We need a small driverless cart that follows magnetic tape indoors and shuttles goods between two stations. It carries them on two levels, an open shelf below and a tray on top. The customers run small assembly plants and parts stores. They operate the carts themselves and pay for every repair, so their own fitter has to get at anything that wears with ordinary hand tools, and change the battery in a few minutes. Plan for 600 a year.

It carries 50 kg, on either level. The tray takes a standard 400 x 300 mm crate. The shelf takes a carton of 350 x 300 mm, 250 high, put in from any side. The cart parks between benches, so keep it within 480 mm wide, 480 long and 650 high, and under 28 kg so two people can lift it. Top speed is 4 km/h, in both directions, as there's no room to turn round. The tape is already down: 30 mm wide, with bends of 0.8 m radius. Floors slope up to 1 %, are up to 2 mm out of flat under the cart, and have door sills up to 5 mm. It should halt within 30 mm of the station mark, run an eight-hour shift on one charge, and survive a drink spilt on the shelf.

People walk on these routes. The cart must see what's in its way and wait, and stop if it touches something. Each end needs an emergency stop that works without software and halts the loaded cart within 2 m. People at both ends must be able to send it off, and send it back without reaching down to the floor. We have a fabrication and machining shop with coating, assembly and an electronics bench, plus the usual suppliers of castings, forgings, plastics, rubber, extrusions, springs, motors, batteries and circuit boards.

**Design reasoning**

**1. What 50 kg on a short cart means**

I reckon with 25 kg for the cart, so 75 kg loaded. Rolling drag of 2 %, a 1 % slope and a start at 0.5 m/s² ask 75 × (0.196 + 0.098 + 0.5) = 60 N. On 150 mm wheels that is 2.2 N m each.

Tipping is the harder case. With the load's centre 100 mm above the tray floor, the loaded cart's centre of mass lies about 0.49 m up, on a wheelbase of some 220 mm.

**2. Drive wheels at one end, castors at the other**

- Drive wheels in the middle with castors at both ends would turn more evenly. Even at the full 480 mm, the floor would be about 415 mm long. Two 102 mm castor wells and a 129 mm wheel well leave 82 mm in four strips, too little for two cross ribs with 44 mm feet.
- A single castor would avoid rocking, but it cuts the support's half-width under the tray's centre from about 140 to 75 mm.

So two hub wheels stand at the rear (y = 103) and two castors at the front (y = -115). Between the wells, 102 mm stays free for two full-width ribs, which carry the battery. The wheels steer by their speed difference: in a 0.8 m bend they run at 0.94 and 0.66 m radius.

**3. Tipping limits the speed**

With 50 kg centred on the tray, the cart rears at about 2 m/s². With the load 90 mm toward the drive wheels it is 0.8, hence the 0.5 m/s² ramp.

To overturn, the loaded cart's centre must rise about 10 mm, which takes 7.2 J. At 1.5 km/h it carries 6.5 J, at 4 km/h 46 J. With the load 90 mm toward the drive wheels, little more than 1 J would do, so heavy loads belong in the middle. So the controller allows 1.5 km/h at every load. More speed for light loads, or for loads on the shelf, proves too fast for a dead stop, as the check below shows.

**4. Direct drive**

A geared motor could be smaller, but its gears wear and the customer pays for them. A frameless motor inside each wheel gives 2.5 N m continuously against the 2.2 needed, and 6 N m at the peak. With the load centred, the drive wheels bear at worst about 260 N as the cart pulls away, before the castors have swung round, so the thrust needs friction of 60 / 260 = 0.23.

The fixed axle stands in two 3 mm S355 brackets, whose double-D holes take the torque. Two 6002 bearings sit in die-cast covers.

The tyre has its own ring, which slips over the rim. Moulded on the rim itself, a worn tyre would cost a new rim and magnet ring, as all three would be bonded. The two covers grip the ring between them: with only 1 kN from each of a cover's six screws, friction of 0.15 on both faces holds 2 × 6000 × 0.15 × 0.06 = 108 N m, and the motor gives 6.

**5. Four wheels on a floor that isn't flat**

Rigid castors would let a drive wheel lift. Each castor therefore hangs on a hexagon plunger in a brass sleeve, with a 12.4 N/mm spring, 3 mm of droop and 4 mm of rise. A spring stiff enough for the payload would hardly move on the empty cart, so a rubber ring takes over after 1 mm.

A sill knocks the castor backward with an estimated 560 N. That twists the bridge above it, so a welded cap makes the bridge's top a closed box 17 mm high.

**6. Stopping**

- Four infrared distance sensors at each end make the cart wait 0.25 m short of an obstacle. It goes nearer only at a station mark, at 0.5 km/h; from there the ramp needs 0.139² / (2 × 0.5) = 19 mm.
- The bumper moves 5 mm. Its two springs rise from 67 to 152 N and take 0.55 J. The loaded cart at 0.5 km/h carries 0.72 J; the rubber nose and drag must take the rest.
- Stop buttons and bumper switches form one closed loop that feeds two relays. Either relay cuts the motors' supply and puts them on a 2.7 ohm brake resistor.

**7. A battery under a load shelf**

A side door would be easier on the structure, but wheels, castors and ledges line the sides. The pack lifts out through a hatch in the shelf.

The hatch's 2.5 mm S355 doubler spans 136 mm between its landings. 490 N across its middle gives 490 × 136 / 4 = 16.7 N m, or 125 MPa in the doubler alone. Its sill hangs on two rails that run to the end panels. A foam gasket, squeezed from 4 to 2.5 mm, seals the gap, and a rubber washer the screw. Two leads pass through the shelf in slit rubber grommets; nylon bushings would leave an 8.5 mm bore round a 2 mm lead.

**8. Frame and tray**

Sheet walls would close the shelf, so four posts of 20 × 20 × 1.2 tube carry the tray. They leave 390 × 330 mm at the ends and 330 × 330 at the sides. If one end rail took all 490 N at mid-span, it would see 490 × 390 / 4 = 47.8 N m over 495 mm³, or 97 MPa in S235.

Left alone, the tray's 1.2 mm floor would span the whole frame, and a small heavy item in its middle would sag it. So two bars of the same tube lie under it, 130 mm apart, between the end rails. 490 N in the middle of one gives 490 × 330 / 4 = 40.4 N m, or 82 MPa, and 90 at the 3 mm vent hole in its underside.

The return buttons sit at 466 mm, just below the tray. Their plates hang to 440, so a 250 mm carton lifted over the 20 mm lower rail still passes.

**9. Wiring that lets the shell come off**

One board at each end gathers that end's sensors, lights and buttons and talks to the controller by one cable. Leads above the tyres run in steel ducts. Links to the chassis have service loops, so the shell lifts 160 mm still plugged in.

**Making, at 600 a year**

- Shell, ribs, tray and bumpers: DC01 1.2 mm; floor pan and rails: S355 2.5 mm. Laser and press brake, no tools to pay for. Bends, except the tray's hems, are at one thickness inside radius, and most threads in thin sheet are clinch nuts.
- Frame: sawn S235 tube and channel, drilled or milled, welded, powder-coated.
- Wheel covers: A380 die castings, as 2,400 a year carry a tool; joint, spigot and bearing seat are turned.
- Rims, tyre rings and stator carriers: turned 6061. Axles: C45 with ground bearing seats. Tyres: moulded onto their rings.
- Light windows: moulded polycarbonate with 2° draft.
- Bumper blocks: sawn 6061 flat bar. Gasket, pad and strip caps: die-cut.
- Bought: motor sets, bearings, castors, battery, sensors, buttons, switches, display, connectors.

**Assembly and service**

1. Weld and coat floor, shell, bridges, frame and tray.
2. Build each wheel with its brackets, lower it in and fix it with four M6 screws; then fit castors and bumpers.
3. Set each bumper switch from below, with the bumper held in by a 1 mm feeler.
4. Fit resistor, fuses and controller. Wire the shell on the bench, plug it in, lower it, and fix it with four M5 screws from below.
5. Fit battery, hatch, frame, return buttons and tray. The tray's side screws take a stubby screwdriver, as the bars leave 114 mm before their heads.

For service, one hatch screw opens the way to battery, fuses and controller plugs. The four M5 screws free the shell with frame and tray, for wheels and boards.

**Check against the brief**

- Size: met as drawn, 430 × 422 × 590 mm over the bumpers. The scanners asked for below are some 80 mm deep. They don't fit behind the crowded end panels, and only 29 mm is left beyond each bumper; their place and the brake's must still be found.
- Mass: the pieces add up to 25.4 kg and the leads to some 0.3, against the 25 I reckon with. That is under 28, but the scanners, rollers, brake and contact strips asked for below must fit into the 2.3 kg left; to be weighed.
- 50 kg on either level: to be tested. Hatch, frame rails and the bars under the tray have margin. The test must include a small heavy item between a bar and a side rail, where the tray's 1.2 mm floor spans 120 mm alone.
- Crate: met, 422 × 362 mm inside the tray's hems. Carton: met from all sides; on the return buttons' side it must be lifted over the leads beside the posts.
- 4 km/h: missed at every load. With a full shelf and its centre at 0.26 m, the cart overturns at 13 J and carries 46. At 2 km/h it still carries 12 J, too near for a carton off centre. Even the empty cart overturns at about 5 J and carries 15 at 4 km/h; with 5 kg on the tray it overturns at 4.9 J and carries 4.6 at 2 km/h. So the controller is set to 1.5 km/h for both levels, loaded or empty, unless the rollers asked for below are shown to allow more. A dead stop from that speed is still to be tested for tipping. Can you accept this speed?
- 0.8 m bends and halting within 30 mm: to be tested.
- 1 % slope: drive met, with 2.2 N m a wheel for the start against 2.5 continuous and 6 at the peak. There is no parking brake; only the assumed 2 % drag holds the cart, to be tested. It needs a spring-applied brake that holds without power, yet is too weak to tip the cart in an emergency stop.
- 2 mm out of flat: to be tested; I estimate 50 N left on each drive wheel of the empty cart.
- 5 mm sill: to be tested at 1.5 km/h. From standstill it is missed when loaded: the castors need over 220 N and the wheels give 160. After a halt there, the controller therefore backs off 0.3 m and takes a run; to reach 1.5 km/h it needs 0.417² / (2 × 0.5) = 0.17 m. Rear first, this takes the drive wheels, 0.24 m ahead of the castors, back over the sill; the run is to be tested in both directions.
- Eight hours: to be tested. 309 Wh against 6 W of rolling at 1.5 km/h, 9 W of electronics and motor losses. That leaves 23 W for these losses, the scanners and holding the brake off; the sum must be done again with them.
- Spilt drink: to be tested; the hatch is sealed round its edge and under its screw, and so are the two leads through the shelf. But the return buttons' two connectors lie unsealed in the open side channel, where liquid collects; they must be replaced by sealed ones.
- Waiting for obstacles: to be tested.
- Stopping on touch: missed above creep speed, as the stroke is too short. At creep speed it isn't shown either: whether rubber and drag take the 0.17 J that the springs leave must be measured, and the stroke lengthened if they don't. Nothing senses contact above the bumper directly; the controller only reacts to pitch or extra drag. Each end needs a safety-rated laser scanner that slows the cart to creep speed before any touch, and contact strips on tray and posts.
- Emergency stop within 2 m: to be tested; from 1.5 km/h I estimate 0.3 m on the level and 0.45 m down 1 %. The loop has only one channel; it needs a second, with contacts and leads of its own.
- Buttons at both ends: met in normal running, with the return buttons at 466 mm. The start and stop buttons, at 74 mm, are low for a hand in a hurry, and after an emergency stop a start button must be pressed before the return buttons work again. Both must move up beside the return buttons, and be set back there, or a wall would press them before the bumper's stroke ends.
- Repair with hand tools: met. With the wheel out, the outboard axle nut and six cover screws free the tyre on its ring. Wheel bearings need a press, so spare covers come with theirs pressed in. The inboard cover passes the motor cable's plug only once the plug's pins are pushed out, so a pin tool comes with it. Battery change: to be timed.
- Weak spots: about 250 N on the tray's rear rim tips the empty cart, since the rim overhangs the axle by 82 mm. With 50 kg well off the tray's centre, a dead stop can overturn the cart even at 1.5 km/h. Rollers just high enough to clear a 5 mm sill, beyond the wheels at both ends, must catch both; their reach and gap are to be worked out.

The model that follows doesn't have the rollers, scanners, contact strips, brake, second channel, sealed connectors and raised buttons yet. Its release waits for them.

design.py (build123d, millimetres) builds the pieces and their assembly, and ends with product, the parts list, where each made piece names the folder of its shop programs. Its other words: bodies: what moves as one, the first standing still; joins: how the copies of a body hold; joints: a tree, each at 0 in the pose drawn; holds_by: the pair that keeps a setting, or hand, or load; stops: copies that meet at the end of a range; followers: pushed along until they touch; rolls: how it runs on the floor; springs: their two ends; cables: drawn only; order: each copy with the way it comes from, and how far; show: about six seconds of the product at work; along: threaded on before the wire is fixed; bends: pressed aside as the other moves; carries: the load of its use; yearly: how many are made in a year; spec: the ratings, loads, sizes and flows of such a product; drives: what moves each axis; tools: tool points with their payload. Part 1 of 4:

FILE: design.py
"""Two-tier delivery cart, 50 kg, guided by magnetic tape: two hub wheels at the display end (rear, +y), two sprung castors at the switch end (front, -y)."""

import math
from collections import Counter

from build123d import *


# Body
WIDTH, LENGTH, HEIGHT = 430, 370, 590
SKIRT_Z, DECK_Z, FRAME_Z = 30, 160, 530
SKIN, FLOOR_T, BRACKET_T, ALU_T = 1.2, 2.5, 3, 1.5  # sheet gauges, each bent at an inside radius of one thickness
CORNER_GAP = 0.2  # between the walls of a folded box; these seams and the corner reliefs are welded shut and ground, but drawn open
SIDE_X, END_Y = WIDTH / 2, LENGTH / 2
WALL_X, WALL_Y, CEILING_Z = SIDE_X - SKIN, END_Y - SKIN, DECK_Z - SKIN
BOTH = (-1, 1)  # left and right, or front and rear
CORNERS = [(side, end) for end in BOTH for side in BOTH]
CLEAR = {3: 3.4, 4: 4.5, 5: 5.5, 6: 6.6}  # clearance holes by thread
WIDE_M5, VENT_HOLE = 6.6, 3  # where an M5 screw joins two weldments; and the vent of a tube that is welded shut
CORE = {2: 1.6, 3: 2.5, 4: 3.3, 5: 4.2, 6: 5, 10: 8.5}  # tap drills
CLINCH = {3: (4.2, 6.3, 1.5), 4: (5.4, 7.9, 2), 5: (6.4, 8.7, 2), 6: (8.7, 11, 4)}  # self-clinching nuts: hole, body, height
STANDOFF_D, STANDOFF_H, BOARD_T, BOARD_HOLE = 4.2, 10, 1.6, 3.2

# End panels
EYE_X, EYE_Z, EYE_D, EYE_BACK = (-194, -60, 60, 194), 118, 18, 36  # M18 x 1 infrared sensors
LIGHT_X, LIGHT_L, LIGHT_H = 127, 81, 10.5
MUSHROOM_X, MUSHROOM_Z, MUSHROOM_D, MUSHROOM_HEAD, MUSHROOM_BACK = 193, 74, 22, 31, 33  # M22 x 1
BUTTON_TRAVEL = 3
ROCKER_CUT, ROCKER_RIM, ROCKER_BACK, ROCKER_TILT = (11.2, 28), (14, 31), 26, 8
SOCKET_Z = 88  # 5.5 x 2.5 barrel socket, M12 x 1
DISPLAY_W, DISPLAY_FOOT, DISPLAY_TOP, DISPLAY_BACK = 34, 54, 142, 17
DISPLAY_SCREW_X, DISPLAY_SCREW_Z = 27, 97
PANEL_SCREW_X, PANEL_SCREW_Z = 40.5, (56, 71)
PANEL_PLAY, LENS_PLAY = 0.3, 0.5  # on a hole's diameter; and all round a lens, whose root fillet centres it
WINDOW_L, WINDOW_H, WINDOW_T, WINDOW_BOSS, WINDOW_DRAFT = 98, 34, 2, 5.5, 2
WINDOW_NOTCH, WINDOW_NOTCH_X = (3.4, 4), 27  # width and depth of the two notches in each long edge
WINDOW_SCREWS, WINDOW_PILOT = [(44.5 * s, 0) for s in BOTH], 1.7
LIGHT_BOARD, LIGHT_BOARD_HOLE, LIGHT_PADS_X, LIGHT_PADS_PITCH = (96, 16), 2.4, 38, 3.6

# Deck
HATCH_W, HATCH_L, HATCH_GAP, HATCH_SCREW_X = 165, 140, 0.5, 77
DOUBLER, DOUBLER_NOTCH, HATCH_SCREW_L, CAPTIVE_WAIST = (156, 128), 4.5, 10, (2.2, 6)  # the plate that carries the hatch on its sill; its captive screw
HATCH_SEAL = (7, 3.2, 1)  # a rubber washer under the screw's head
SILL, SILL_OPENING, SILL_Z = (192, 152), (136, 130), CEILING_Z - 2 * FLOOR_T  # a frame under both rails; the battery passes its opening
GASKET, GASKET_W, GASKET_T, GASKET_R = (172, 146), 7, 4, 3  # closed-cell foam under the hatch's gap, squeezed to the doubler's 2.5
BEARER_L, BEARER_W, BEARER_DROP = 138, 50, 12  # channels that stiffen the deck beside the hatch and hold the end boards
RAIL_IN, RAIL_OUT, RAIL_DROP, RAIL_L = 71, 102, 22, 360  # stiffeners under the deck, from end to end, which carry the sill
RAIL_SLOT, RAIL_TAB, CORNER_ANGLE_Z, CORNER_ANGLE_L = (17, 13), 10, 137, 20
TONGUE_L, TONGUE_W, TONGUE_X, TONGUE_Y, TONGUE_TIP, TONGUE_DIP = 32, 20, 59.5, 40, 18, 15
GROMMET_X, GROMMET_Y, GROMMET_HOLE, GROMMET_BORE, GROMMET_L = -186, 152, 11, 8.5, 7  # a two-way plug passes the bore
INLINE, INLINE_Y = (7.5, 23, 7), 141  # the return lead's connector, in the side channel
LEDGE, LEDGE_T, LEDGE_L, LEDGE_SCREW_X = 20, 3, 200, 201.5  # angle 20 x 20 x 3
LANE_Y = 166.5  # the corners' leads run inboard here, close behind the end panel: in a duct above each tyre, in a clip above each castor
DUCT_X, DUCT_L, DUCT_Y, DUCT_H, DUCT_FLANGE = 147, 88, 159, 17, (60, 14)
CLIP_W, CLIP_T, DECK_CLIP, DECK_CLIP_X, SMALL_CLIP, FLOOR_CLIP_AT, WALL_CLIP_AT = 12, 1.2, (26, 13.6), 110, (9, 5), (76, 169), (142, 105)

# Frame and tray
TUBE, TUBE_R = 20, 2.4
POST_X, POST_Y, POST_H = SIDE_X - TUBE / 2, END_Y - TUBE / 2, FRAME_Z - DECK_Z
END_RAIL_L, SIDE_RAIL_L, TOP_RAIL_Z = WIDTH - 2 * TUBE, LENGTH - 2 * TUBE, FRAME_Z - TUBE / 2
FRAME_SCREW_X, FRAME_SCREW_Y = 204, (-120, 0, 120)
POST_WINDOW_W, POST_WINDOW_H, POST_WINDOW_R, POST_ENTRY_Z = 15, 22, 3, 495
TRAY_H, HEM, HEM_R = HEIGHT - FRAME_Z, 8, SKIN / 2
TAB_W, TAB_LEG = 26, 19
TRAY_BAR_X = 65  # two bars under the tray's floor, clear of its tabs and screws
RIVET_NUT = {4: (6, 6.9, 0.5, 10.5, 4.5), 5: (7, 10, 1, 13, 5.5)}  # hole, head, head height, length, thread length
PLATE_W, PLATE_H, PLATE_T, PLATE_R, PLATE_SCREWS, PLATE_SINK = 80, 90, 3, 18, 60, 7.5
PLATE_X, PLATE_Y = PLATE_W / 2 - SIDE_X, END_Y + RIVET_NUT[4][2] + PLATE_T
RETURN_Z, RETURN_D, RETURN_BEZEL, RETURN_DOME, RETURN_BACK = 466, 24, 46, 37, 42  # M24 x 2
RETURN_RIM, RETURN_TIP = 6, 11  # heights of bezel and dome; the dome stands 11.5 behind the bumper, and 8.6 on the loaded cart
RETURN_NECK, RETURN_PLUG = 26, (14, 10)

# Floor pan
FLOOR_Z = SKIRT_Z + FLOOR_T
FLOOR_X, FLOOR_Y, FLOOR_LIP_Z, FLOOR_LIP_L, FLOOR_SIDE_L = WALL_X - 0.8, 178.8, 42, 332, 336
RIB_Y, RIB_H, RIB_TOP, RIB_FOOT, RIB_L = (-39, 9), 15, 20, 44, 415
RIB_Z = FLOOR_Z + RIB_H
WHEEL_WELL, CASTOR_WELL, ACCESS_HOLE = (52, 129, 18), 102, 10.5
VENT, VENT_PITCH, VENT_COUNT = (8, 26), 16, 9

# Hub wheels; each piece lies about Z, with +Z inboard
WHEEL_X, WHEEL_Y, WHEEL_D, TYRE_W, TYRE_CROWN, TYRE_SHOULDER = 142, 103, 150, 44, 3, 8
AXLE_Z = WHEEL_D / 2
RIM_D, RIM_BORE, RIM_W, RIM_TAP, RIM_DRILL, RIM_CHAMFER = 114, 92, 35, 11.5, 15, 0.5
RING_D, RING_BORE, RING_GROOVE_D, RING_GROOVE_W = 126, RIM_D + 0.04, 120, 20  # the tyre's own ring, which slips over the rim
COVER_D, COVER_EDGE, COVER_FACE, COVER_WALL, COVER_CIRCLE, COVER_SCREWS = 125, 21, 23, 3, 100, 6
BOSS_D, BOSS_FACE, NOSE_D, NOSE_FACE, NOSE_HOLE = 70, 34, 41, 36.5, 21
RECESS_D, SCREW_SEAT, SPIGOT_D, SPIGOT_H = 10, 19.8, RIM_BORE - 0.04, 2
BEARING_BORE, BEARING_D, BEARING_W, BEARING_Z = 15, 32, 9, 24.5  # 6002-2RS
JOURNAL_D, HOUSING_D = BEARING_BORE - 0.01, BEARING_D - 0.02  # g6, ground, for the ring that stands still; N7 for the one that turns
END_FLOAT = 0.15  # on each side of an inner ring, so that the covers can't preload the balls
AXLE_HALF, AXLE_SHOULDER, AXLE_THREAD, AXLE_PITCH, AXLE_FLATS, FLAT_RUN_OUT = 52, 38, 12, 1.25, 10, 2.5
JOURNAL_START, JOURNAL_END = BEARING_Z - END_FLOAT, BEARING_Z + BEARING_W + END_FLOAT
COLLAR_D, COLLAR_BORE, COLLAR_L = 20, AXLE_THREAD + 0.2, AXLE_SHOULDER - JOURNAL_END  # the nut clamps bracket and collar to the journal's end
AXLE_BODY, AXLE_COLLAR, AXLE_SEAT, AXLE_BORE, AXLE_BORE_END, AXLE_SLOT = 19, 23, 20, 6, 12, (6, 23.5)
CARRIER_Z, CARRIER_RIM, CARRIER_PRESS = (-8, 4), 3, 0.04  # the axle's seat is knurled too
STATOR_D, STATOR_BORE, STATOR_YOKE, STATOR_W, TEETH, TOOTH_W, COIL_W = 80, 44, 52, 22, 27, 3.6, 31
MAGNETS, MAGNET_T, AIR_GAP, YOKE_W, GLUE_GAP = 30, 2.5, 0.5, 30, 0.06
HALL_PITCH = 3 * 360 / TEETH  # every third slot: 600 electrical degrees, so that the three signals lie 120 apart
CARRIER_SEAT, CARRIER_CUP, CARRIER_FOOT = (STATOR_BORE - GLUE_GAP) / 2, STATOR_BORE / 2 - CARRIER_RIM, -STATOR_W / 2 - 2
CARRIER_OUTSIDE = [(CARRIER_SEAT - 0.5, STATOR_W / 2), (CARRIER_SEAT, STATOR_W / 2 - 0.5), (CARRIER_SEAT, -STATOR_W / 2), (CARRIER_SEAT + 1.5, -STATOR_W / 2), (CARRIER_SEAT + 1.5, CARRIER_FOOT)]
CARRIER_INSIDES = [[(CARRIER_CUP, face), (CARRIER_CUP, web), (AXLE_SEAT / 2 + 0.5, web), (AXLE_SEAT / 2, web - s * 0.5)] for s, face, web in zip(BOTH, (CARRIER_FOOT, STATOR_W / 2), CARRIER_Z)]
LEAD_BLOCK_R, LEAD_BLOCK_Z = 15.5, 10  # where the cable meets the stator
FORK_W, FORK_FOOT, FORK_TOP_R, FORK_HOLE_X, FORK_HOLE_Y = 56, 28, 16, 18, 18

# Castors
CASTOR_X, CASTOR_Y, CASTOR_D, CASTOR_W, CASTOR_H, CASTOR_TRAIL, CASTOR_STEM = 138, -115, 50, 18, 70, 22, 10
CASTOR_DROOP, CASTOR_RISE, SEAT_D, SEAT_T = 3, 4, 40, 2.5
BUFFER, BUFFER_GAP = (26.5, 16.5, 10), 1  # a ring of 80 Shore rubber inside the spring, some 360 N/mm
BRIDGE_SPAN, BRIDGE_W, BRIDGE_Z, BRIDGE_FEET, BRIDGE_HOLE_X, BRIDGE_HOLE_Y, BRIDGE_BORE = 97, 42, 102, 140, 64, 10, 22.25
BRIDGE_CAP_L, BRIDGE_CAP_W, BRIDGE_CAP_H = 100, 38, 14  # it closes the bridge's top to a box, which a knock on the castor can't twist
BOX_H = BRACKET_T + BRIDGE_CAP_H
SLEEVE_D, SLEEVE_PITCH, SLEEVE_FOOT, SLEEVE_FLANGE, SLEEVE_FLANGE_T, SLEEVE_PILOT, SLEEVE_RELIEF = 22, 1.5, 28, 38, 2, 14.5, (19.8, 3)
SLEEVE_SPIGOT, SLEEVE_TOP = BOX_H - 1, BOX_H + 10  # the plain length centres the sleeve in both walls of the box
PLUNGER_AF, PLUNGER_Z, PLUNGER_TOP = 14, CASTOR_H + SEAT_T, BRIDGE_Z + SLEEVE_TOP + CASTOR_DROOP
PLUNGER_TAP, PLUNGER_DRILL, PLUNGER_TOP_TAP, PLUNGER_TOP_DRILL, PLUNGER_CHAMFER = 17.5, 22, 11, 15, [(6.5, 0), (8.5, 2)]
SLEEVE_AF, SLEEVE_LOW = PLUNGER_AF + 0.15, PLUNGER_Z + BUFFER[2] + BUFFER_GAP - BRIDGE_Z
# 12.4 N/mm: 56 N as drawn and 19 N at full droop. A castor bears 45 to 55 N empty, so the empty cart floats on the springs; on a floor 2 mm out of plane each drive wheel keeps 50 N.
# From 68 N the buffer bears too: the payload (150 to 185 N) sinks the castor 1.3 mm, and its whole rise takes up 2 J.
# A 5 mm sill, met loaded at 1.5 km/h, gives each castor 0.7 J and 560 N fore and aft; the bridge yields at 710 N.
CASTOR_SPRING = dict(wire=3.5, outer=38, active_coils=3, free_length=32, fitted_length=BRIDGE_Z - SLEEVE_FLANGE_T - PLUNGER_Z)
SLEEVE_STEM = [(SLEEVE_FOOT / 2 - 0.5, SLEEVE_LOW), (SLEEVE_FOOT / 2, SLEEVE_LOW + 0.5), (SLEEVE_FOOT / 2, -SLEEVE_FLANGE_T), (SLEEVE_FLANGE / 2, -SLEEVE_FLANGE_T)]
SLEEVE_NOSE = [(SLEEVE_D / 2 - 1, SLEEVE_TOP), (SLEEVE_D / 2, SLEEVE_TOP - 1)]

# Bumpers: a steel channel that slides in between the side walls, with a rubber strip on its nose
BUMPER_OUT, BUMPER_H, BUMPER_SCREW_X, BUMPER_SCREW_Y = 20, 14.2, 183, 193
STRIP_T, STRIP_R, STRIP_WALL, STRIP_CAP_T, STRIP_CAP_L = 6, 4, 1.5, 3, 15
BUMPER_X, BUMPER_Z, BUMPER_GAP, LOW_HEAD = SIDE_X - STRIP_CAP_T, SKIRT_Z + BUMPER_H, 1.6, (6, 0.8)  # the screws' low heads clear the end panel
BUMPER_TRAVEL, BUMPER_HEEL_Y, BUMPER_TOE = 5, 183.5, 199  # with the 3 that the rubber gives, the stroke ends short of every button
BLOCK_L, STOP_L, BLOCK_W, BLOCK_H, BLOCK_R, BLOCK_X = 58, 40, 20, 10, 1.5, 179  # round-edged flat bar 20 x 10
BLOCK_Y, ROD_Z = END_Y + BUMPER_OUT - SKIN - BLOCK_W, BUMPER_Z - SKIN - BLOCK_H / 2  # all three blocks lie against the nose, and meet the floor pan's lip
ROD_X, ROD_D, ROD_L = 196, 6, 35  # ISO 7379 shoulder screws
GUIDE_L, GUIDE_W, GUIDE_BORE, GUIDE_BORE_X, GUIDE_SCREW_X, GUIDE_SCREW_Y = 14, 17, 6.4, -3.5, 4.5, 3.7
GUIDE_H, GUIDE_X, GUIDE_Y = 2 * (ROD_Z - FLOOR_Z), ROD_X - GUIDE_BORE_X, BLOCK_Y - ROD_L + GUIDE_L / 2
# Two give 67 N at rest, which pushes the loaded cart clear of what it has touched, and 152 N at the stop; they take up 0.55 J
BUMPER_SPRING = dict(wire=1.3, outer=9.2, active_coils=7, free_length=25, fitted_length=ROD_L - GUIDE_L)
# At rest a flag of the bumper holds each switch closed, 1 past its click and 1.9 short of its lever's end. The switches lie inboard of the tyres.
# Each is set from below, with the bumper on and held in by a 1 mm feeler: it is slid in its slots until it clicks, and screwed tight to its nut plate.
SWITCH_X, SWITCH_Y, SWITCH_SWING, SWITCH_SLOT, NUT_PLATE = 91, 158, 8, (5.5, 2.5), (16, 6)
FLAG_X, FLAG_W, FLAG_DROP, FLAG_GAP = 76, 8, 10, 9.65  # the flag meets the lever's tip, beside the case; the gap is from the switch's holes

# Tape sensors
TAPE_W, TAPE_T, TAPE_H, TAPE_Y, TAPE_Z, TAPE_SCREW_Z = 120, 17, 50, 148, 10, 49
HANGER_W, HANGER_TOP, HANGER_FOOT, HANGER_TIP, HANGER_SLOT = 16, 80, 49, 38, 14
TAPE_LIFT = {-1: 4, 1: 0}  # the front one is set higher, since that end sinks on its springs

# Battery
BATTERY, BATTERY_Y, BATTERY_PLAY, BATTERY_R = (132, 104, 98), 9, 0.5, 3  # set back, so that its plugs pull out under the hatch
CRADLE_H, PAD_T, STRAP_W, STRAP_T = 25, 3, 25, 1.5
PAD, PAD_R, HANDLE, HANDLE_Y = (128, 100), 4, (110, 20, 4), 4
BATTERY_Z, BATTERY_FRONT = RIB_Z + SKIN + PAD_T, BATTERY_Y - BATTERY[1] / 2
PLUG_X, PLUG_Z, PLUG_IN, PLUG_OUT, LOAD_PLUG, CHARGE_PLUG = 20, 125, 8, 12, (16, 8), (10, 5)  # XT60 and XT30
FUSE_SCREW_X, FUSE_X, FUSE_HOLDER = -110, -90, (28, 14, 18)

# Controller in its slotted case, and the two end boards
CASE_X, CASE_Y, CASE_Z, CASE_T, CASE_WALL_X, CASE_LIP = (82, 188), (-93, 20), (RIB_Z + 15, 146), 2, 110, 17
CASE_POST_X, CASE_SCREW_IN, CASE_SCREW_Z = (110, 165), 11, (80, 136)
CASE_SLOT, CASE_SLOT_PITCH, CASE_SLOTS, APRON_GAP = (4, 17), (12, 22), (5, 3), 2.5
EAVE_X, EAVE_Z = 78, 134  # the cover steps down under the deck rail, and reaches out over all plugs
CONTROLLER, CONTROLLER_AT = (98, 104), (133, -37, CASE_Z[0] + STANDOFF_H)
CONTROLLER_HOLES = [(44.5 * i, 46.5 * j) for i, j in CORNERS]
CONTROLLER_SOCKETS = {"front link": (-44, -25), "rear link": (-44, 25), "display": (-44, 0), "left motor": (-31, -14), "right motor": (-31, 28), "power": (-31, -42),
                      "front bumper": (-34, 2.5), "rear bumper": (-34, 11.5), "brake": (20, -28)}
END_BOARD, END_BOARD_Y, END_BOARD_Z = (130, 44), 102, CEILING_Z - STANDOFF_H  # they hang in the shell, parts downward
END_BOARD_HOLES = [(60 * i, 17 * j) for i, j in CORNERS]
# Lamps, stop button and logic inputs have plugs of different families, which don't fit each other's sockets.
END_SOCKETS = {"green": "Two-way plug", "return": "Two-way plug", "eye 1": "Three-way plug", "left light": "Lamp plug", "eye 2": "Three-way plug", "tape": "Four-way plug",
               "eye 3": "Three-way plug", "right light": "Lamp plug", "eye 4": "Three-way plug", "link": "Link plug", "red": "Latching plug"}
END_SOCKET_X = {name: 11 * (k - 5) for k, name in enumerate(END_SOCKETS)}
SIGNAL_PLUG_H, LAMP_PLUG_H, LATCHING_PLUG_H, POWER_PLUG_H = 10, 8, 16.5, 20  # JST XH, PH and VH, and Molex Mini-Fit Jr., mated
LATCHING_PITCH, LATCHING_HOLE = 3.96, 1.7  # JST VH

# Brake resistor, aluminium-clad, 50 W, catalogue sizes; the floor pan is its heat sink
RESISTOR, RESISTOR_TAGS, RESISTOR_FOOT, RESISTOR_HOLES, RESISTOR_Y = (49, 14.2, 14.8), 72, 2, [(s * 19.85, s * 10.7) for s in BOTH], -100

# Subminiature microswitch with long lever, catalogue sizes
SWITCH_HX = -8.6  # lever's hinge along x
SWITCH_HY = 7.6  # lever's hinge above the mounting holes
SWITCH_REACH = 24  # lever's length from its hinge
SWITCH_LIFT = 12.5  # lever's slope at rest
SWITCH_WIDE = 3.6  # lever width
SWITCH_L = 19.8  # case length
SWITCH_H = 10.2  # case height
SWITCH_T = 6.4  # case thickness
SWITCH_BELOW = 2.9  # mounting holes above the case's foot
SWITCH_PITCH = 9.5  # between the mounting holes
SWITCH_HOLE = 2.35  # mounting hole
SWITCH_PX = -2.5  # plunger from the middle, along x
SWITCH_PD = 2  # plunger diameter
SWITCH_TX = [-8, 0.8, 8]  # terminals along x
SWITCH_TERM_W = 3.2  # terminal width
SWITCH_TERM_L = 6.4  # terminal length
SWITCH_TERM_T = 0.5  # terminal thickness
SWITCH_EYE = 1.6  # hole in the terminal

# Barrel socket 5.5 x 2.5, catalogue sizes
SOCKET_PIN = 2.45  # centre pin
SOCKET_MOUTH = 6.3  # opening for the plug
SOCKET_FLANGE = 13.8  # flange diameter
SOCKET_FLANGE_H = 2  # flange height
SOCKET_NECK = 12  # major diameter of the neck's thread
SOCKET_FLATS = 11  # across the neck's two flats
SOCKET_LEN = 14  # neck length behind the panel's front
SOCKET_DEEP = 10  # depth that the plug enters
SOCKET_PANEL = 2  # panel thickness as drawn
SOCKET_NUT = 14  # nut, across flats
SOCKET_NUT_H = 4.3  # nut height
SOCKET_TAGS = [[0, 0], [0, -4], [0, 4]]  # solder tags, as [x, y]: centre pin, sleeve, switch
SOCKET_TAG = [2.2, 0.4, 4.5]  # tag: width, thickness, length

# Hexagon standoff M4 x 15 + 8, catalogue sizes
SPACER_M = 4  # both threads, major diameter
SPACER_PITCH = 0.7  # thread pitch
SPACER_L = 15  # length of the hexagon, the height that it gives
SPACER_STUD = 8  # stud length
SPACER_AF = 7  # width across flats
SPACER_DEPTH = 8  # female thread depth

# Hole patterns that several pieces share
HANGER_SCREWS = [(s * PANEL_SCREW_X, z, end) for end, rows in zip(BOTH, (PANEL_SCREW_Z, PANEL_SCREW_Z[:1])) for z in rows for s in BOTH]
PANEL_SCREWS = [*HANGER_SCREWS, *[(s * DISPLAY_SCREW_X, DISPLAY_SCREW_Z, 1) for s in BOTH]]
FORK_SCREWS = [(s * WHEEL_X + i * (AXLE_SHOULDER + FORK_HOLE_X), WHEEL_Y + j * FORK_HOLE_Y) for s in BOTH for i, j in CORNERS]
BRIDGE_SCREWS = [(s * CASTOR_X + i * BRIDGE_HOLE_X, CASTOR_Y + j * BRIDGE_HOLE_Y) for s in BOTH for i, j in CORNERS]
END_BOARD_SCREWS = [(x, end * END_BOARD_Y + y) for end in BOTH for x, y in END_BOARD_HOLES]
RESISTOR_SCREWS = [(x, RESISTOR_Y + y) for x, y in RESISTOR_HOLES]
LEDGE_SCREWS = [(s * LEDGE_SCREW_X, y) for s in BOTH for y in RIB_Y]
LEDGE_Y = sum(RIB_Y) / 2  # the ledges and the battery's strap are centred between the ribs
LEDGE_HOLES = [(WALL_X - LEDGE_SCREW_X, y - LEDGE_Y) for y in RIB_Y]
GUIDE_SCREWS = [(side * (GUIDE_X + GUIDE_SCREW_X), end * GUIDE_Y + s * GUIDE_SCREW_Y) for side, end in CORNERS for s in BOTH]
SWITCH_SCREWS = [(side * SWITCH_X + s * SWITCH_PITCH / 2, end * SWITCH_Y) for side, end in CORNERS for s in BOTH]
CASE_POSTS = [(x, y) for y in RIB_Y for x in CASE_POST_X]
CASE_SCREWS = [(y, z) for y in (CASE_Y[0] + CASE_SCREW_IN, CASE_Y[1] - CASE_SCREW_IN) for z in CASE_SCREW_Z]
RIB_NUTS = [*CASE_POSTS, *[(FUSE_SCREW_X, y) for y in RIB_Y]]
PLATE_HOLES = [(s * PLATE_SCREWS / 2, TOP_RAIL_Z - RETURN_Z, 0) for s in BOTH]
POST_MID_Z = FRAME_Z - POST_H / 2
POST_WINDOW_Z = DECK_Z + TUBE + POST_WINDOW_H / 2 + 1 - POST_MID_Z
CABLE_POST_HOLES = [(1, TOP_RAIL_Z - POST_MID_Z, RIVET_NUT[4][0]), (-1, POST_ENTRY_Z - POST_MID_Z, GROMMET_HOLE)]
END_RAIL_HOLES = [(1, PLATE_X + PLATE_SCREWS / 2, RIVET_NUT[4][0]), (-1, 0, RIVET_NUT[5][0])]
CHANNEL_HOLES = [(y, POST_X - FRAME_SCREW_X, SKIN) for y in FRAME_SCREW_Y]
LOWER_RAIL_HOLES = [(-1, 0, VENT_HOLE)]
SIDE_RAIL_HOLES = [(-1, 0, RIVET_NUT[5][0])]

UP, DOWN = (Align.CENTER, Align.CENTER, Align.MIN), (Align.CENTER, Align.CENTER, Align.MAX)


def outline(*corners):
    """A sketch through (x, y) or (x, y, radius)."""
    with BuildSketch() as sketch:
        Polygon(*[c[:2] for c in corners], align=None)
        for x, y, radius in (c for c in corners if len(c) == 3):
            fillet(sketch.vertices().sort_by_distance((x, y, 0))[0], radius)
    return sketch.sketch


def folded(t, *path):
    """The section of a sheet that lies to the left of a path of right angles."""
    ways = [(Vector(b) - Vector(a)).normalized() for a, b in zip(path, path[1:])]
    near, far = [], []
    for point, before, after in zip(path, [None, *ways], [*ways, None]):
        other = Vector(point) + sum((Vector(-w.Y, w.X) * t for w in (before, after) if w is not None), Vector())
        radii = [(), ()] if before is None or after is None else [(2 * t,), (t,)] if before.cross(after).Z > 0 else [(t,), (2 * t,)]
        near.append((*point, *radii[0]))
        far.append((other.X, other.Y, *radii[1]))
    return outline(*near, *reversed(far))


def double_d(d, flats):
    with BuildSketch() as sketch:
        Circle(d / 2)
        Rectangle(2 * d, flats, mode=Mode.INTERSECT)
    return sketch.sketch


def turned(*corners):
    """A solid about Z through (radius, z) or (radius, z, corner radius)."""
    with BuildPart() as body:
        with BuildSketch(Plane.XZ):
            add(outline(*corners))
        revolve(axis=Axis.Z)
    return body.part


def drilled(d, depth, tap=0, tap_depth=0):
    """A blind hole down from z = 0 with the drill's point, and its thread."""
    mouth = [(tap / 2, 0), (tap / 2, -tap_depth), (d / 2, -tap_depth)] if tap else [(d / 2, 0)]
    return turned((0, 0), *mouth, (d / 2, -depth), (0, -depth - d / 2 / math.tan(math.radians(59))))


def facing(point, axis, x_dir=None):
    """A place whose Z points along axis."""
    return Plane(point, x_dir or ((0, 1, 0) if axis[0] else (1, 0, 0)), axis).location


def panel(x, z, end, y=END_Y):
    """A place on an end panel: Z outward, Y up."""
    return facing((x, end * y, z), (0, end, 0), (-end, 0, 0))


def corner(side, end, x, y, z):
    """A place at a corner: X outboard, Y toward the end."""
    return facing((side * x, end * y, z), (0, 0, side * end), (side, 0, 0))


def over(x, y, z):
    return facing((x, y, z), (0, 0, -1))


# Base shell and deck


def make_base_shell():
    panel_z, bend_z = BUMPER_Z + BUMPER_GAP, DECK_Z - 3 * SKIN
    with BuildPart() as shell:
        with BuildSketch(Plane.XZ):  # deck and side walls
            add(folded(SKIN, (SIDE_X, SKIRT_Z), (SIDE_X, DECK_Z), (-SIDE_X, DECK_Z), (-SIDE_X, SKIRT_Z)))
        extrude(amount=END_Y - 3 * SKIN, both=True)
        with BuildSketch(Plane.YZ):  # end panels
            add(folded(SKIN, (END_Y, panel_z), (END_Y, DECK_Z), (-END_Y, DECK_Z), (-END_Y, panel_z)))
        extrude(amount=SIDE_X - 3 * SKIN, both=True)
        for s in BOTH:  # below the corner reliefs the end panels overlap the side walls
            with Locations((0, s * (END_Y - SKIN / 2), panel_z)):
                Box(WIDTH, SKIN, bend_z - panel_z, align=UP)
            with Locations((s * (SIDE_X - SKIN / 2), 0, SKIRT_Z)):
                Box(SKIN, 2 * (WALL_Y - CORNER_GAP), bend_z - SKIRT_Z, align=UP)
        with BuildSketch(Plane.XY.offset(DECK_Z)):
            RectangleRounded(HATCH_W, HATCH_L, 1)
            with Locations(*[(s * FRAME_SCREW_X, y) for s in BOTH for y in FRAME_SCREW_Y]):
                Circle(CLINCH[5][0] / 2)
            with Locations(*[(GROMMET_X, s * GROMMET_Y) for s in BOTH]):
                Circle(GROMMET_HOLE / 2)
        extrude(amount=-SKIN, mode=Mode.SUBTRACT)
        for end in BOTH:
            with BuildSketch(Plane(panel(0, 0, end))):
                with Locations(*[(x, EYE_Z) for x in EYE_X]):
                    Circle((EYE_D + PANEL_PLAY) / 2)
                with Locations(*[(s * LIGHT_X, EYE_Z) for s in BOTH]):
                    SlotOverall(LIGHT_L, LIGHT_H)
                with Locations(*[(s * MUSHROOM_X, MUSHROOM_Z) for s in BOTH]):
                    Circle((MUSHROOM_D + PANEL_PLAY) / 2)
                with Locations(*[(x, z) for x, z, e in PANEL_SCREWS if e == end]):
                    Circle(CLEAR[3] / 2)
                if end < 0:
                    with Locations((0, EYE_Z)):
                        Rectangle(*ROCKER_CUT)
                    with Locations((0, SOCKET_Z)):
                        add(double_d(SOCKET_NECK + PANEL_PLAY, SOCKET_FLATS + PANEL_PLAY))
                else:
                    add(display_face(PANEL_PLAY))
            extrude(amount=-SKIN, mode=Mode.SUBTRACT)
    return shell.part


def display_face(more=0.0):
    half, foot = DISPLAY_W / 2 + more, DISPLAY_FOOT + DISPLAY_W / 2
    with BuildSketch() as face:
        add(outline((-half, foot), (half, foot), (half, DISPLAY_TOP + more, 1 + more), (-half, DISPLAY_TOP + more, 1 + more)))
        with Locations((0, foot)):
            Circle(half)
    return face.sketch


def make_deck_rail():
    """Spot-welded under the deck; the tab at each end is TIG-welded to the end panel, and takes the rail's load there."""
    with BuildPart() as rail:
        with BuildSketch(Plane.XZ):
            add(folded(FLOOR_T, (RAIL_OUT, -RAIL_DROP), (RAIL_OUT, 0), (RAIL_IN, 0)))
        extrude(amount=RAIL_L / 2, both=True)
        with Locations((RAIL_OUT - FLOOR_T / 2, 0, -RAIL_DROP / 2 - 1)):
            Box(FLOOR_T, 2 * (WALL_Y - CORNER_GAP), RAIL_TAB)
        with BuildSketch():  # room for the hatch's gasket
            RectangleRounded(*[v + 2 for v in GASKET], GASKET_R + 1)
        extrude(amount=-FLOOR_T, mode=Mode.SUBTRACT)
        with BuildSketch(Plane.YZ.offset(RAIL_OUT)):  # the corners' leads pass here, through the bend
            with Locations(*[(s * LANE_Y, 0) for s in BOTH]):
                RectangleRounded(RAIL_SLOT[0], 2 * RAIL_SLOT[1], 4)
        extrude(amount=-3 * FLOOR_T, mode=Mode.SUBTRACT)
    return rail.part


def make_hatch():
    """Its hole is tapped M3: the captive screw rises in it, and is the knob by which the hatch is lifted."""
    with BuildPart() as hatch:
        with BuildSketch():
            RectangleRounded(HATCH_W - 2 * HATCH_GAP, HATCH_L - 2 * HATCH_GAP, 1)
            with Locations((HATCH_SCREW_X, 0)):
                Circle(3 / 2, mode=Mode.SUBTRACT)
        extrude(amount=SKIN)
    return hatch.part


def make_hatch_doubler():
    """Spot-welded under the hatch. It lands on the sill at both sides, and takes the load off the gasket."""
    with BuildPart() as doubler:
        with BuildSketch():
            RectangleRounded(*DOUBLER, 2)
            with Locations((HATCH_SCREW_X + DOUBLER_NOTCH, 0)):
                SlotCenterToCenter(2 * DOUBLER_NOTCH, DOUBLER_NOTCH, mode=Mode.SUBTRACT)
        extrude(amount=FLOOR_T)
    return doubler.part


def make_hatch_sill():
    """Welded under both deck rails."""
    with BuildPart() as sill:
        with BuildSketch():
            RectangleRounded(*SILL, 3)
            RectangleRounded(*SILL_OPENING, 3, mode=Mode.SUBTRACT)
            with Locations((HATCH_SCREW_X, 0)):
                Circle(CLINCH[3][0] / 2, mode=Mode.SUBTRACT)
        extrude(amount=FLOOR_T)
    return sill.part


def make_hatch_gasket():
    """Stuck on the sill, half under the deck's edge and half under the hatch's. It is drawn at its free thickness."""
    with BuildPart() as gasket:
        with BuildSketch():
            RectangleRounded(*GASKET, GASKET_R)
            RectangleRounded(*[v - 2 * GASKET_W for v in GASKET], 1, mode=Mode.SUBTRACT)
        extrude(amount=GASKET_T)
    return gasket.part


def make_lead_duct():
    """Spot-welded under the deck by its flange. With deck and end panel it makes a closed way for the leads that cross above a tyre."""
    flange_l, flange_w = DUCT_FLANGE
    with BuildPart() as duct:
        with BuildSketch(Plane.YZ):
            add(folded(SKIN, (-flange_w, -SKIN), (0, -SKIN), (0, -DUCT_H), (WALL_Y - DUCT_Y - 2 * CORNER_GAP, -DUCT_H)))
        extrude(amount=DUCT_L / 2, both=True)
        with Locations(*[(s * (DUCT_L + flange_l) / 4, 0, 0) for s in BOTH]):  # the flange stops short of the deck's grommet
            Box((DUCT_L - flange_l) / 2, 2 * flange_w, 3 * SKIN, align=DOWN, mode=Mode.SUBTRACT)
    return duct.part


def make_deck_bearer():
    """Its back lies at z = 0, under the deck."""
    half = BEARER_W / 2
    with BuildPart() as bearer:
        with BuildSketch(Plane.YZ):
            add(folded(SKIN, (half, -BEARER_DROP), (half, 0), (-half, 0), (-half, -BEARER_DROP)))
        extrude(amount=BEARER_L / 2, both=True)
        with Locations(*END_BOARD_HOLES):
            Hole(STANDOFF_D / 2)
    return bearer.part


def make_hatch_tongue():
    """Spot-welded under the doubler. Its tip dips, and hooks under the sill, inside the gasket."""
    dip, knee = math.radians(TONGUE_DIP), TONGUE_TIP - TONGUE_L / 2
    x, z = knee - TONGUE_TIP * math.cos(dip), SKIN - TONGUE_TIP * math.sin(dip)
    with BuildPart() as tongue:
        with BuildSketch(Plane.XZ):
            add(outline((TONGUE_L / 2, 0), (TONGUE_L / 2, SKIN), (knee, SKIN, 2 * SKIN), (x, z), (x + SKIN * math.sin(dip), z - SKIN * math.cos(dip)), (knee + SKIN * math.tan(dip / 2), 0, SKIN)))
        extrude(amount=TONGUE_W / 2, both=True)
        fillet([e for e in tongue.edges() if math.isclose(e.length, SKIN, abs_tol=1e-4)], 3)
    return tongue.part


def angle_section():
    return outline((0, 0), (LEDGE, 0), (LEDGE, LEDGE_T), (LEDGE_T, LEDGE_T), (LEDGE_T, LEDGE), (0, LEDGE))


def make_corner_angle():
    """Ties side wall and end panel together under a post."""
    with BuildPart() as angle:
        with BuildSketch():
            add(angle_section())
        extrude(amount=CORNER_ANGLE_L)
    return angle.part


def make_side_ledge():
    """Its heel lies on Y. It rests on the floor pan's flange and is screwed to both ribs."""
    with BuildPart() as ledge:
        with BuildSketch(Plane.XZ):
            add(angle_section())
        extrude(amount=LEDGE_L / 2, both=True)
        with Locations(*[(x, y, LEDGE_T) for x, y in LEDGE_HOLES]):
            Hole(CLINCH[5][0] / 2)
    return ledge.part


def make_light_window():
    """Its face at z = 0 lies behind the panel; the lens fills the slot and is cored from behind."""
    lens_l, lens_h = LIGHT_L - 2 * LENS_PLAY, LIGHT_H - 2 * LENS_PLAY
    with BuildPart() as window:
        with BuildSketch(Plane.XY.offset(-WINDOW_T)):
            RectangleRounded(WINDOW_L, WINDOW_H, 2)
            with GridLocations(2 * WINDOW_NOTCH_X, WINDOW_H, 2, 2):
                SlotOverall(2 * WINDOW_NOTCH[1], WINDOW_NOTCH[0], rotation=90, mode=Mode.SUBTRACT)
        extrude(amount=WINDOW_T, taper=WINDOW_DRAFT)
        with BuildSketch():
            SlotOverall(lens_l, lens_h)
        extrude(amount=SKIN, taper=WINDOW_DRAFT)
        fillet(window.edges(Select.LAST).group_by(Axis.Z)[0], LENS_PLAY)
        with BuildSketch(Plane.XY.offset(-WINDOW_T)):
            SlotOverall(lens_l - 2 * SKIN, lens_h - 2 * SKIN)
        extrude(amount=SKIN, taper=10, mode=Mode.SUBTRACT)
        fillet(window.edges(Select.LAST).group_by(Axis.Z)[-1], 0.6)
        with Locations(*[(x, y, -WINDOW_T - WINDOW_BOSS) for x, y in WINDOW_SCREWS]):  # bosses for the light board
            Cone(2.4, 2.55, WINDOW_BOSS, align=UP)
            fillet(window.edges(Select.LAST).group_by(Axis.Z)[-1], 0.6)
            Cylinder(WINDOW_PILOT / 2, WINDOW_BOSS, align=UP, mode=Mode.SUBTRACT)
    return window.part


# Frame and tray


def tube(length):
    """Square tube 20 x 20 x 1.2 along Z, about its middle."""
    with BuildPart() as bar:
        with BuildSketch():
            RectangleRounded(TUBE, TUBE, TUBE_R)
            RectangleRounded(TUBE - 2 * SKIN, TUBE - 2 * SKIN, TUBE_R - SKIN, mode=Mode.SUBTRACT)
        extrude(amount=length / 2, both=True)
    return bar.part


def pierced_tube(length, holes):
    """holes: (face +1 or -1 in Y, z, diameter), each through one wall."""
    with BuildPart() as bar:
        add(tube(length))
        for face, z, d in holes:
            with Locations(facing((0, face * TUBE / 2, z), (0, face, 0))):
                Cylinder(d / 2, 2 * SKIN, align=DOWN, mode=Mode.SUBTRACT)
    return bar.part


def make_post():
    return tube(POST_H)


def make_cable_post():
    """The return button's lead enters at the top and leaves by the window at the foot."""
    with BuildPart() as post:
        add(pierced_tube(POST_H, CABLE_POST_HOLES))
        with BuildSketch(Plane.XZ.offset(TUBE / 2)):
            with Locations((0, POST_WINDOW_Z)):
                RectangleRounded(POST_WINDOW_W, POST_WINDOW_H, POST_WINDOW_R)
        extrude(amount=-2 * SKIN, mode=Mode.SUBTRACT)
    return post.part


def make_lower_end_rail():
    return pierced_tube(END_RAIL_L, LOWER_RAIL_HOLES)


def make_upper_end_rail():
    return pierced_tube(END_RAIL_L, END_RAIL_HOLES)


def make_upper_side_rail():
    return pierced_tube(SIDE_RAIL_L, SIDE_RAIL_HOLES)


def make_tray_bar():
    """Welded between the upper end rails; the tray's floor lies on it."""
    return pierced_tube(SIDE_RAIL_L, LOWER_RAIL_HOLES)


def make_side_channel():
    """Cold-rolled channel 20 x 20 x 1.2 along X; +Y is inboard. Its corners are drawn sharp"""
    with BuildPart() as channel:
        with BuildSketch(Plane.YZ):
            Rectangle(TUBE, TUBE, align=(Align.CENTER, Align.MIN))
            with Locations((0, SKIN)):
                Rectangle(TUBE - 2 * SKIN, TUBE, align=(Align.CENTER, Align.MIN), mode=Mode.SUBTRACT)
        extrude(amount=SIDE_RAIL_L / 2, both=True)
        with Locations(*CHANNEL_HOLES):
            Hole(WIDE_M5 / 2, SKIN)
    return channel.part


def make_tray():
    hem_out = SKIN + HEM_R
    hem_z = TRAY_H - hem_out
    with BuildPart() as tray:
        for plane, half, reach, wall_reach in ((Plane.XZ, SIDE_X, END_Y, WALL_Y - CORNER_GAP), (Plane.YZ, END_Y, SIDE_X, SIDE_X)):
            with BuildSketch(plane):  # floor and two walls
                add(folded(SKIN, (-half, hem_z), (-half, 0), (half, 0), (half, hem_z)))
            extrude(amount=reach - 3 * SKIN, both=True)
            with BuildSketch(plane):  # the walls run on to the corners
                with Locations(*[(s * (half - SKIN / 2), (3 * SKIN + hem_z) / 2) for s in BOTH]):
                    Rectangle(SKIN, hem_z - 3 * SKIN)
            extrude(amount=wall_reach, both=True)
            with BuildSketch(plane):  # hems, turned inward
                with Locations((half - hem_out, hem_z)):
                    Circle(hem_out)
                    Circle(HEM_R, mode=Mode.SUBTRACT)
                    Rectangle(2 * hem_out, hem_out, align=(Align.CENTER, Align.MIN), mode=Mode.INTERSECT)
                with Locations((half - 2 * hem_out, hem_z)):
                    Rectangle(SKIN, HEM - hem_out, align=(Align.MIN, Align.MAX))
                mirror(about=Plane.YZ)
            extrude(amount=reach - 2 * hem_out - 2 * CORNER_GAP, both=True)
    return tray.part


def make_tray_tab():
    with BuildPart() as tab:
        with BuildSketch(Plane.XZ):
            add(folded(SKIN, (0, -TAB_LEG), (0, 0), (-TAB_LEG, 0)))
        extrude(amount=TAB_W / 2, both=True)
        with Locations(facing((0, 0, -TUBE / 2), (1, 0, 0))):
            Hole(WIDE_M5 / 2, SKIN)
    return tab.part


def make_return_plate():
    """Its face lies at z = 0, and its origin is the button's middle."""
    top, half = FRAME_Z - RETURN_Z, PLATE_W / 2
    with BuildPart() as plate:
        with BuildSketch():
            add(outline((-half, top - PLATE_H, PLATE_R), (half, top - PLATE_H, PLATE_R), (half, top, 4), (-half, top, 4)))
            Circle((RETURN_D + PANEL_PLAY) / 2, mode=Mode.SUBTRACT)
        extrude(amount=-PLATE_T)
        with Locations(*PLATE_HOLES):
            CounterSinkHole(CLEAR[4] / 2, PLATE_SINK / 2, counter_sink_angle=90)
    return plate.part


# Chassis


def make_floor_pan():
    with BuildPart() as pan:
        with BuildSketch(Plane.XY.offset(SKIRT_Z)):
            Rectangle(2 * (FLOOR_X - 2 * FLOOR_T), 2 * (FLOOR_Y - 2 * FLOOR_T))
        extrude(amount=FLOOR_T)
        for plane, half, top, length in ((Plane.XZ, FLOOR_X, RIB_Z, FLOOR_SIDE_L), (Plane.YZ, FLOOR_Y, FLOOR_LIP_Z, FLOOR_LIP_L)):
            with BuildSketch(plane):
                add(folded(FLOOR_T, (-half, top), (-half, SKIRT_Z), (half, SKIRT_Z), (half, top)))
            extrude(amount=length / 2, both=True)
        with BuildSketch(Plane.XY.offset(SKIRT_Z)):
            with Locations(*[(s * WHEEL_X, WHEEL_Y) for s in BOTH]):
                RectangleRounded(*WHEEL_WELL)
            with Locations(*[(s * CASTOR_X, CASTOR_Y) for s in BOTH]):
                Circle(CASTOR_WELL / 2)
            with Locations(*[(0, s * (TAPE_Y + TAPE_T / 2)) for s in BOTH]):
                RectangleRounded(TAPE_W + 4, TAPE_T + 3, 2)  # its edge takes a knock on the sensor
            with Locations((0, RIB_Y[1] + RIB_FOOT / 2 + VENT[1] / 2 + 6)):  # air for the controller, and a way out for the sounders
                with GridLocations(VENT_PITCH, 0, VENT_COUNT, 1):
                    SlotOverall(VENT[1], VENT[0], rotation=90)
            with Locations(*SWITCH_SCREWS):
                SlotOverall(*SWITCH_SLOT, rotation=90)
            for places, d in ((FORK_SCREWS, CLINCH[6][0]), (BRIDGE_SCREWS, CLINCH[5][0]), (LEDGE_SCREWS, ACCESS_HOLE), (GUIDE_SCREWS, CLINCH[3][0]), (RESISTOR_SCREWS, 3)):
                with Locations(*places):
                    Circle(d / 2)
        extrude(amount=FLOOR_T, mode=Mode.SUBTRACT)
    return pan.part


def make_cross_rib():
    half, foot = RIB_TOP / 2, RIB_FOOT / 2
    with BuildPart() as rib:
        with BuildSketch(Plane.YZ):
            add(folded(SKIN, (foot, SKIN), (half, SKIN), (half, RIB_H), (-half, RIB_H), (-half, SKIN), (-foot, SKIN)))
        extrude(amount=RIB_L / 2, both=True)
        with Locations(*[(x, 0, RIB_H) for x in (FUSE_SCREW_X, *CASE_POST_X)]):
            Hole(CLINCH[4][0] / 2)
        with Locations(*[(s * LEDGE_SCREW_X, 0, RIB_H) for s in BOTH]):
            Hole(WIDE_M5 / 2)
    return rib.part


def make_wheel_bracket():
    """Its face toward the wheel lies at x = 0. The double-D hole takes the motor's torque."""
    axle = AXLE_Z - FLOOR_Z
    with BuildPart() as bracket:
        with BuildSketch(Plane.XZ):
            add(folded(BRACKET_T, (0, axle + FORK_TOP_R), (0, 0), (FORK_FOOT, 0)))
        extrude(amount=FORK_W / 2, both=True)
        with BuildSketch(Plane.YZ):
            add(outline((-FORK_W / 2, 0), (FORK_W / 2, 0), (FORK_W / 2, axle / 2), (FORK_TOP_R, axle + FORK_TOP_R, 10), (-FORK_TOP_R, axle + FORK_TOP_R, 10), (-FORK_W / 2, axle / 2)))
        extrude(amount=FORK_FOOT, mode=Mode.INTERSECT)
        with BuildSketch(Plane.YZ):
            with Locations((0, axle)):
                add(double_d(AXLE_THREAD + 0.2, AXLE_FLATS + 0.2), rotation=90)
        extrude(amount=BRACKET_T, mode=Mode.SUBTRACT)
        with Locations(*[(FORK_HOLE_X, s * FORK_HOLE_Y, BRACKET_T) for s in BOTH]):
            Hole(CLEAR[6] / 2)
    return bracket.part


def make_castor_bridge():
    half, foot, top = BRIDGE_SPAN / 2, BRIDGE_FEET / 2, BRIDGE_Z - FLOOR_Z
    with BuildPart() as bridge:
        with BuildSketch(Plane.XZ):
            add(folded(BRACKET_T, (-foot, 0), (-half, 0), (-half, top), (half, top), (half, 0), (foot, 0)))
        extrude(amount=BRIDGE_W / 2, both=True)
        with Locations((0, 0, top + BRACKET_T)):
            Hole(BRIDGE_BORE / 2)
        with Locations(*[(i * BRIDGE_HOLE_X, j * BRIDGE_HOLE_Y, BRACKET_T) for i, j in CORNERS]):
            Hole(CLEAR[5] / 2)
    return bridge.part


def make_bridge_cap():
    """Its legs stand on the castor bridge at z = 0, follow both its bends, and are welded to it along their length."""
    half = BRIDGE_CAP_W / 2
    with BuildPart() as cap:
        with BuildSketch(Plane.YZ):
            add(folded(FLOOR_T, (half, -BRACKET_T), (half, BRIDGE_CAP_H), (-half, BRIDGE_CAP_H), (-half, -BRACKET_T)))
        extrude(amount=BRIDGE_CAP_L / 2, both=True)
        with BuildSketch(Plane.XZ):
            RectangleRounded(BRIDGE_SPAN + 2 * BRACKET_T, BRIDGE_CAP_H, 2 * BRACKET_T, align=(Align.CENTER, Align.MAX))
        extrude(amount=half, both=True, mode=Mode.SUBTRACT)
        with Locations((0, 0, BRIDGE_CAP_H)):
            Hole(BRIDGE_BORE / 2)
    return cap.part

def make_castor_sleeve():
    """z = 0 is the flange's face under the bridge. Above it a spigot, a relief and M22 x 1.5; its foot guides the spring and meets the buffer."""
    neck, relief, pilot = SLEEVE_RELIEF[0] / 2, SLEEVE_SPIGOT + SLEEVE_RELIEF[1], SLEEVE_PILOT / 2
    with BuildPart() as sleeve:
        add(turned((pilot, SLEEVE_LOW), *SLEEVE_STEM, (SLEEVE_FLANGE / 2, 0), (SLEEVE_D / 2, 0), (SLEEVE_D / 2, SLEEVE_SPIGOT), (neck, SLEEVE_SPIGOT), (neck, relief), (SLEEVE_D / 2, relief), *reversed(SLEEVE_NOSE), (pilot, SLEEVE_TOP)))
        with BuildSketch(Plane.XY.offset(SLEEVE_LOW)):
            RegularPolygon(SLEEVE_AF / 2, 6, major_radius=False)
        extrude(amount=SLEEVE_TOP - SLEEVE_LOW, mode=Mode.SUBTRACT)
    return sleeve.part


def make_castor_plunger():
    """Hexagon bar: the castor's M10 stem goes in below, the M6 stop screw above."""
    length = PLUNGER_TOP - PLUNGER_Z
    with BuildPart() as plunger:
        with BuildSketch():
            RegularPolygon(PLUNGER_AF / 2, 6, major_radius=False)
        extrude(amount=length)
        add(turned((0, 0), *PLUNGER_CHAMFER, *[(r, length - z) for r, z in reversed(PLUNGER_CHAMFER)], (0, length)), mode=Mode.INTERSECT)
        with Locations(over(0, 0, 0)):
            add(drilled(CORE[10], PLUNGER_DRILL, CASTOR_STEM, PLUNGER_TAP), mode=Mode.SUBTRACT)
        with Locations((0, 0, length)):
            add(drilled(CORE[6], PLUNGER_TOP_DRILL, 6, PLUNGER_TOP_TAP), mode=Mode.SUBTRACT)
    return plunger.part


def ring(outer, inner, height):
    with BuildPart() as part:
        Cylinder(outer / 2, height, align=UP)
        Cylinder(inner / 2, height, align=UP, mode=Mode.SUBTRACT)
    return part.part


def coil(wire, outer, fitted_length, **_):
    return ring(outer, outer - 2 * wire, fitted_length)


def make_castor_spring():
    return coil(**CASTOR_SPRING)


def make_castor_buffer():
    return ring(*BUFFER)


def make_bumper_spring():
    return coil(**BUMPER_SPRING)


def make_bumper():
    """A channel along X, open toward the cart; y = 0 is the end panel's face. Two flags reach in beside the switches and down behind their levers."""
    heel, flag = BUMPER_HEEL_Y - END_Y, SWITCH_Y - FLAG_GAP - SKIN - END_Y
    with BuildPart() as bumper:
        with BuildSketch(Plane.YZ):
            add(folded(SKIN, (BUMPER_TOE - END_Y, 0), (BUMPER_OUT, 0), (BUMPER_OUT, BUMPER_H), (heel, BUMPER_H)))
        extrude(amount=BUMPER_X, both=True)
        for s in BOTH:
            with BuildSketch(Plane.YZ.offset(s * FLAG_X)):
                add(folded(SKIN, (heel, BUMPER_H), (flag, BUMPER_H), (flag, BUMPER_H - FLAG_DROP)))
            extrude(amount=FLAG_W / 2, both=True)
        with Locations(*[(s * BUMPER_SCREW_X, BUMPER_SCREW_Y - END_Y, BUMPER_H) for s in (-1, 0, 1)]):
            Hole(CLEAR[3] / 2, SKIN)
    return bumper.part


def strip_section(back=0.0, inset=0.0):
    """The rubber's outline, with its nose toward +x; x = 0 lies on the steel."""
    half, nose = BUMPER_H / 2 - inset, STRIP_T - inset
    return outline((back + inset, -half), (nose, -half, STRIP_R - inset), (nose, half, STRIP_R - inset), (back + inset, half))


def make_bumper_strip():
    """A hollow D profile along Z, which gives 3 before it closes."""
    with BuildPart() as strip:
        with BuildSketch():
            add(strip_section())
            add(strip_section(inset=STRIP_WALL), mode=Mode.SUBTRACT)
        extrude(amount=BUMPER_X, both=True)
    return strip.part


def make_strip_cap():
    """Closes the strip and covers the channel's corner."""
    with BuildPart() as cap:
        with BuildSketch():
            add(strip_section(STRIP_T - STRIP_CAP_L))
        extrude(amount=STRIP_CAP_T)
    return cap.part


def make_bumper_cap():
    """Closes an end of the bumper; x = 0 is the end panel's face."""
    heel, nose, top = BUMPER_HEEL_Y - END_Y, BUMPER_OUT - SKIN, BUMPER_H - SKIN
    with BuildPart() as cap:
        with BuildSketch():
            add(outline((heel, 0), (BUMPER_TOE - END_Y - CORNER_GAP, 0), (BUMPER_TOE - END_Y - CORNER_GAP, SKIN), (nose, SKIN, SKIN), (nose, top, SKIN), (heel, top)))
        extrude(amount=SKIN)
    return cap.part


def flat_bar(length):
    with BuildPart() as bar:
        with BuildSketch(Plane.YZ):
            RectangleRounded(BLOCK_W, BLOCK_H, BLOCK_R, align=(Align.MIN, Align.CENTER))
        extrude(amount=length / 2, both=True)
    return bar.part


def make_bumper_block():
    """Carries a guide screw, and meets the floor pan's lip with its face at y = 0. Turned over, it fits the other side."""
    with BuildPart() as block:
        add(flat_bar(BLOCK_L))
        with Locations((BUMPER_SCREW_X - BLOCK_X, BUMPER_SCREW_Y - BLOCK_Y, BLOCK_H / 2)):
            Hole(3 / 2)
        with Locations(facing((ROD_X - BLOCK_X, 0, 0), (0, -1, 0))):
            Hole(5 / 2)
    return block.part


def make_bumper_stop():
    """Meets the floor pan's lip at the end of the stroke."""
    with BuildPart() as stop:
        add(flat_bar(STOP_L))
        with Locations((0, BUMPER_SCREW_Y - BLOCK_Y, BLOCK_H / 2)):
            Hole(3 / 2)
    return stop.part


def make_bumper_guide():
    """The bore is wide, so that a knock at one corner tilts the bumper without jamming it."""
    with BuildPart() as guide:
        Box(GUIDE_W, GUIDE_L, GUIDE_H)
        with Locations(facing((GUIDE_BORE_X, GUIDE_L / 2, 0), (0, 1, 0))):
            Hole(GUIDE_BORE / 2)
        with Locations(*[(GUIDE_SCREW_X, s * GUIDE_SCREW_Y, GUIDE_H / 2) for s in BOTH]):
            Hole(CLEAR[3] / 2)
    return guide.part


def make_nut_plate():
    """Lies on a bumper switch and takes both its M2 screws, so that it can't turn."""
    with BuildPart() as plate:
        with BuildSketch():
            RectangleRounded(*NUT_PLATE, 1)
            with GridLocations(SWITCH_PITCH, 0, 2, 1):
                Circle(2 / 2, mode=Mode.SUBTRACT)
        extrude(amount=SKIN)
    return plate.part


def make_sensor_hanger():
    """Its face on the end panel lies at y = 0; the slot sets the tape sensor's height."""
    back = TAPE_Y - ALU_T - WALL_Y
    with BuildPart() as hanger:
        with BuildSketch(Plane.YZ):
            add(folded(ALU_T, (0, HANGER_FOOT), (0, HANGER_TOP), (back, HANGER_TOP), (back, HANGER_TIP)))
        extrude(amount=HANGER_W / 2, both=True)
        with Locations(*[facing((0, 0, z), (0, 1, 0)) for z in PANEL_SCREW_Z]):
            Hole(CLINCH[3][0] / 2, ALU_T)
        with BuildSketch(Plane.XZ.offset(-back)):
            with Locations((0, TAPE_SCREW_Z)):
                SlotOverall(HANGER_SLOT, CLEAR[3], rotation=90)
        extrude(amount=-ALU_T, mode=Mode.SUBTRACT)
    return hanger.part


def make_battery_cradle():
    half_x, half_y = (v / 2 + BATTERY_PLAY + SKIN for v in BATTERY[:2])
    with BuildPart() as cradle:
        for plane, half, reach in ((Plane.XZ, half_x, half_y), (Plane.YZ, half_y, half_x)):
            with BuildSketch(plane):
                add(folded(SKIN, (-half, CRADLE_H), (-half, 0), (half, 0), (half, CRADLE_H)))
            extrude(amount=reach - 3 * SKIN, both=True)
    return cradle.part


def make_battery_pad():
    with BuildPart() as pad:
        with BuildSketch():
            RectangleRounded(*PAD, PAD_R)
        extrude(amount=PAD_T)
    return pad.part
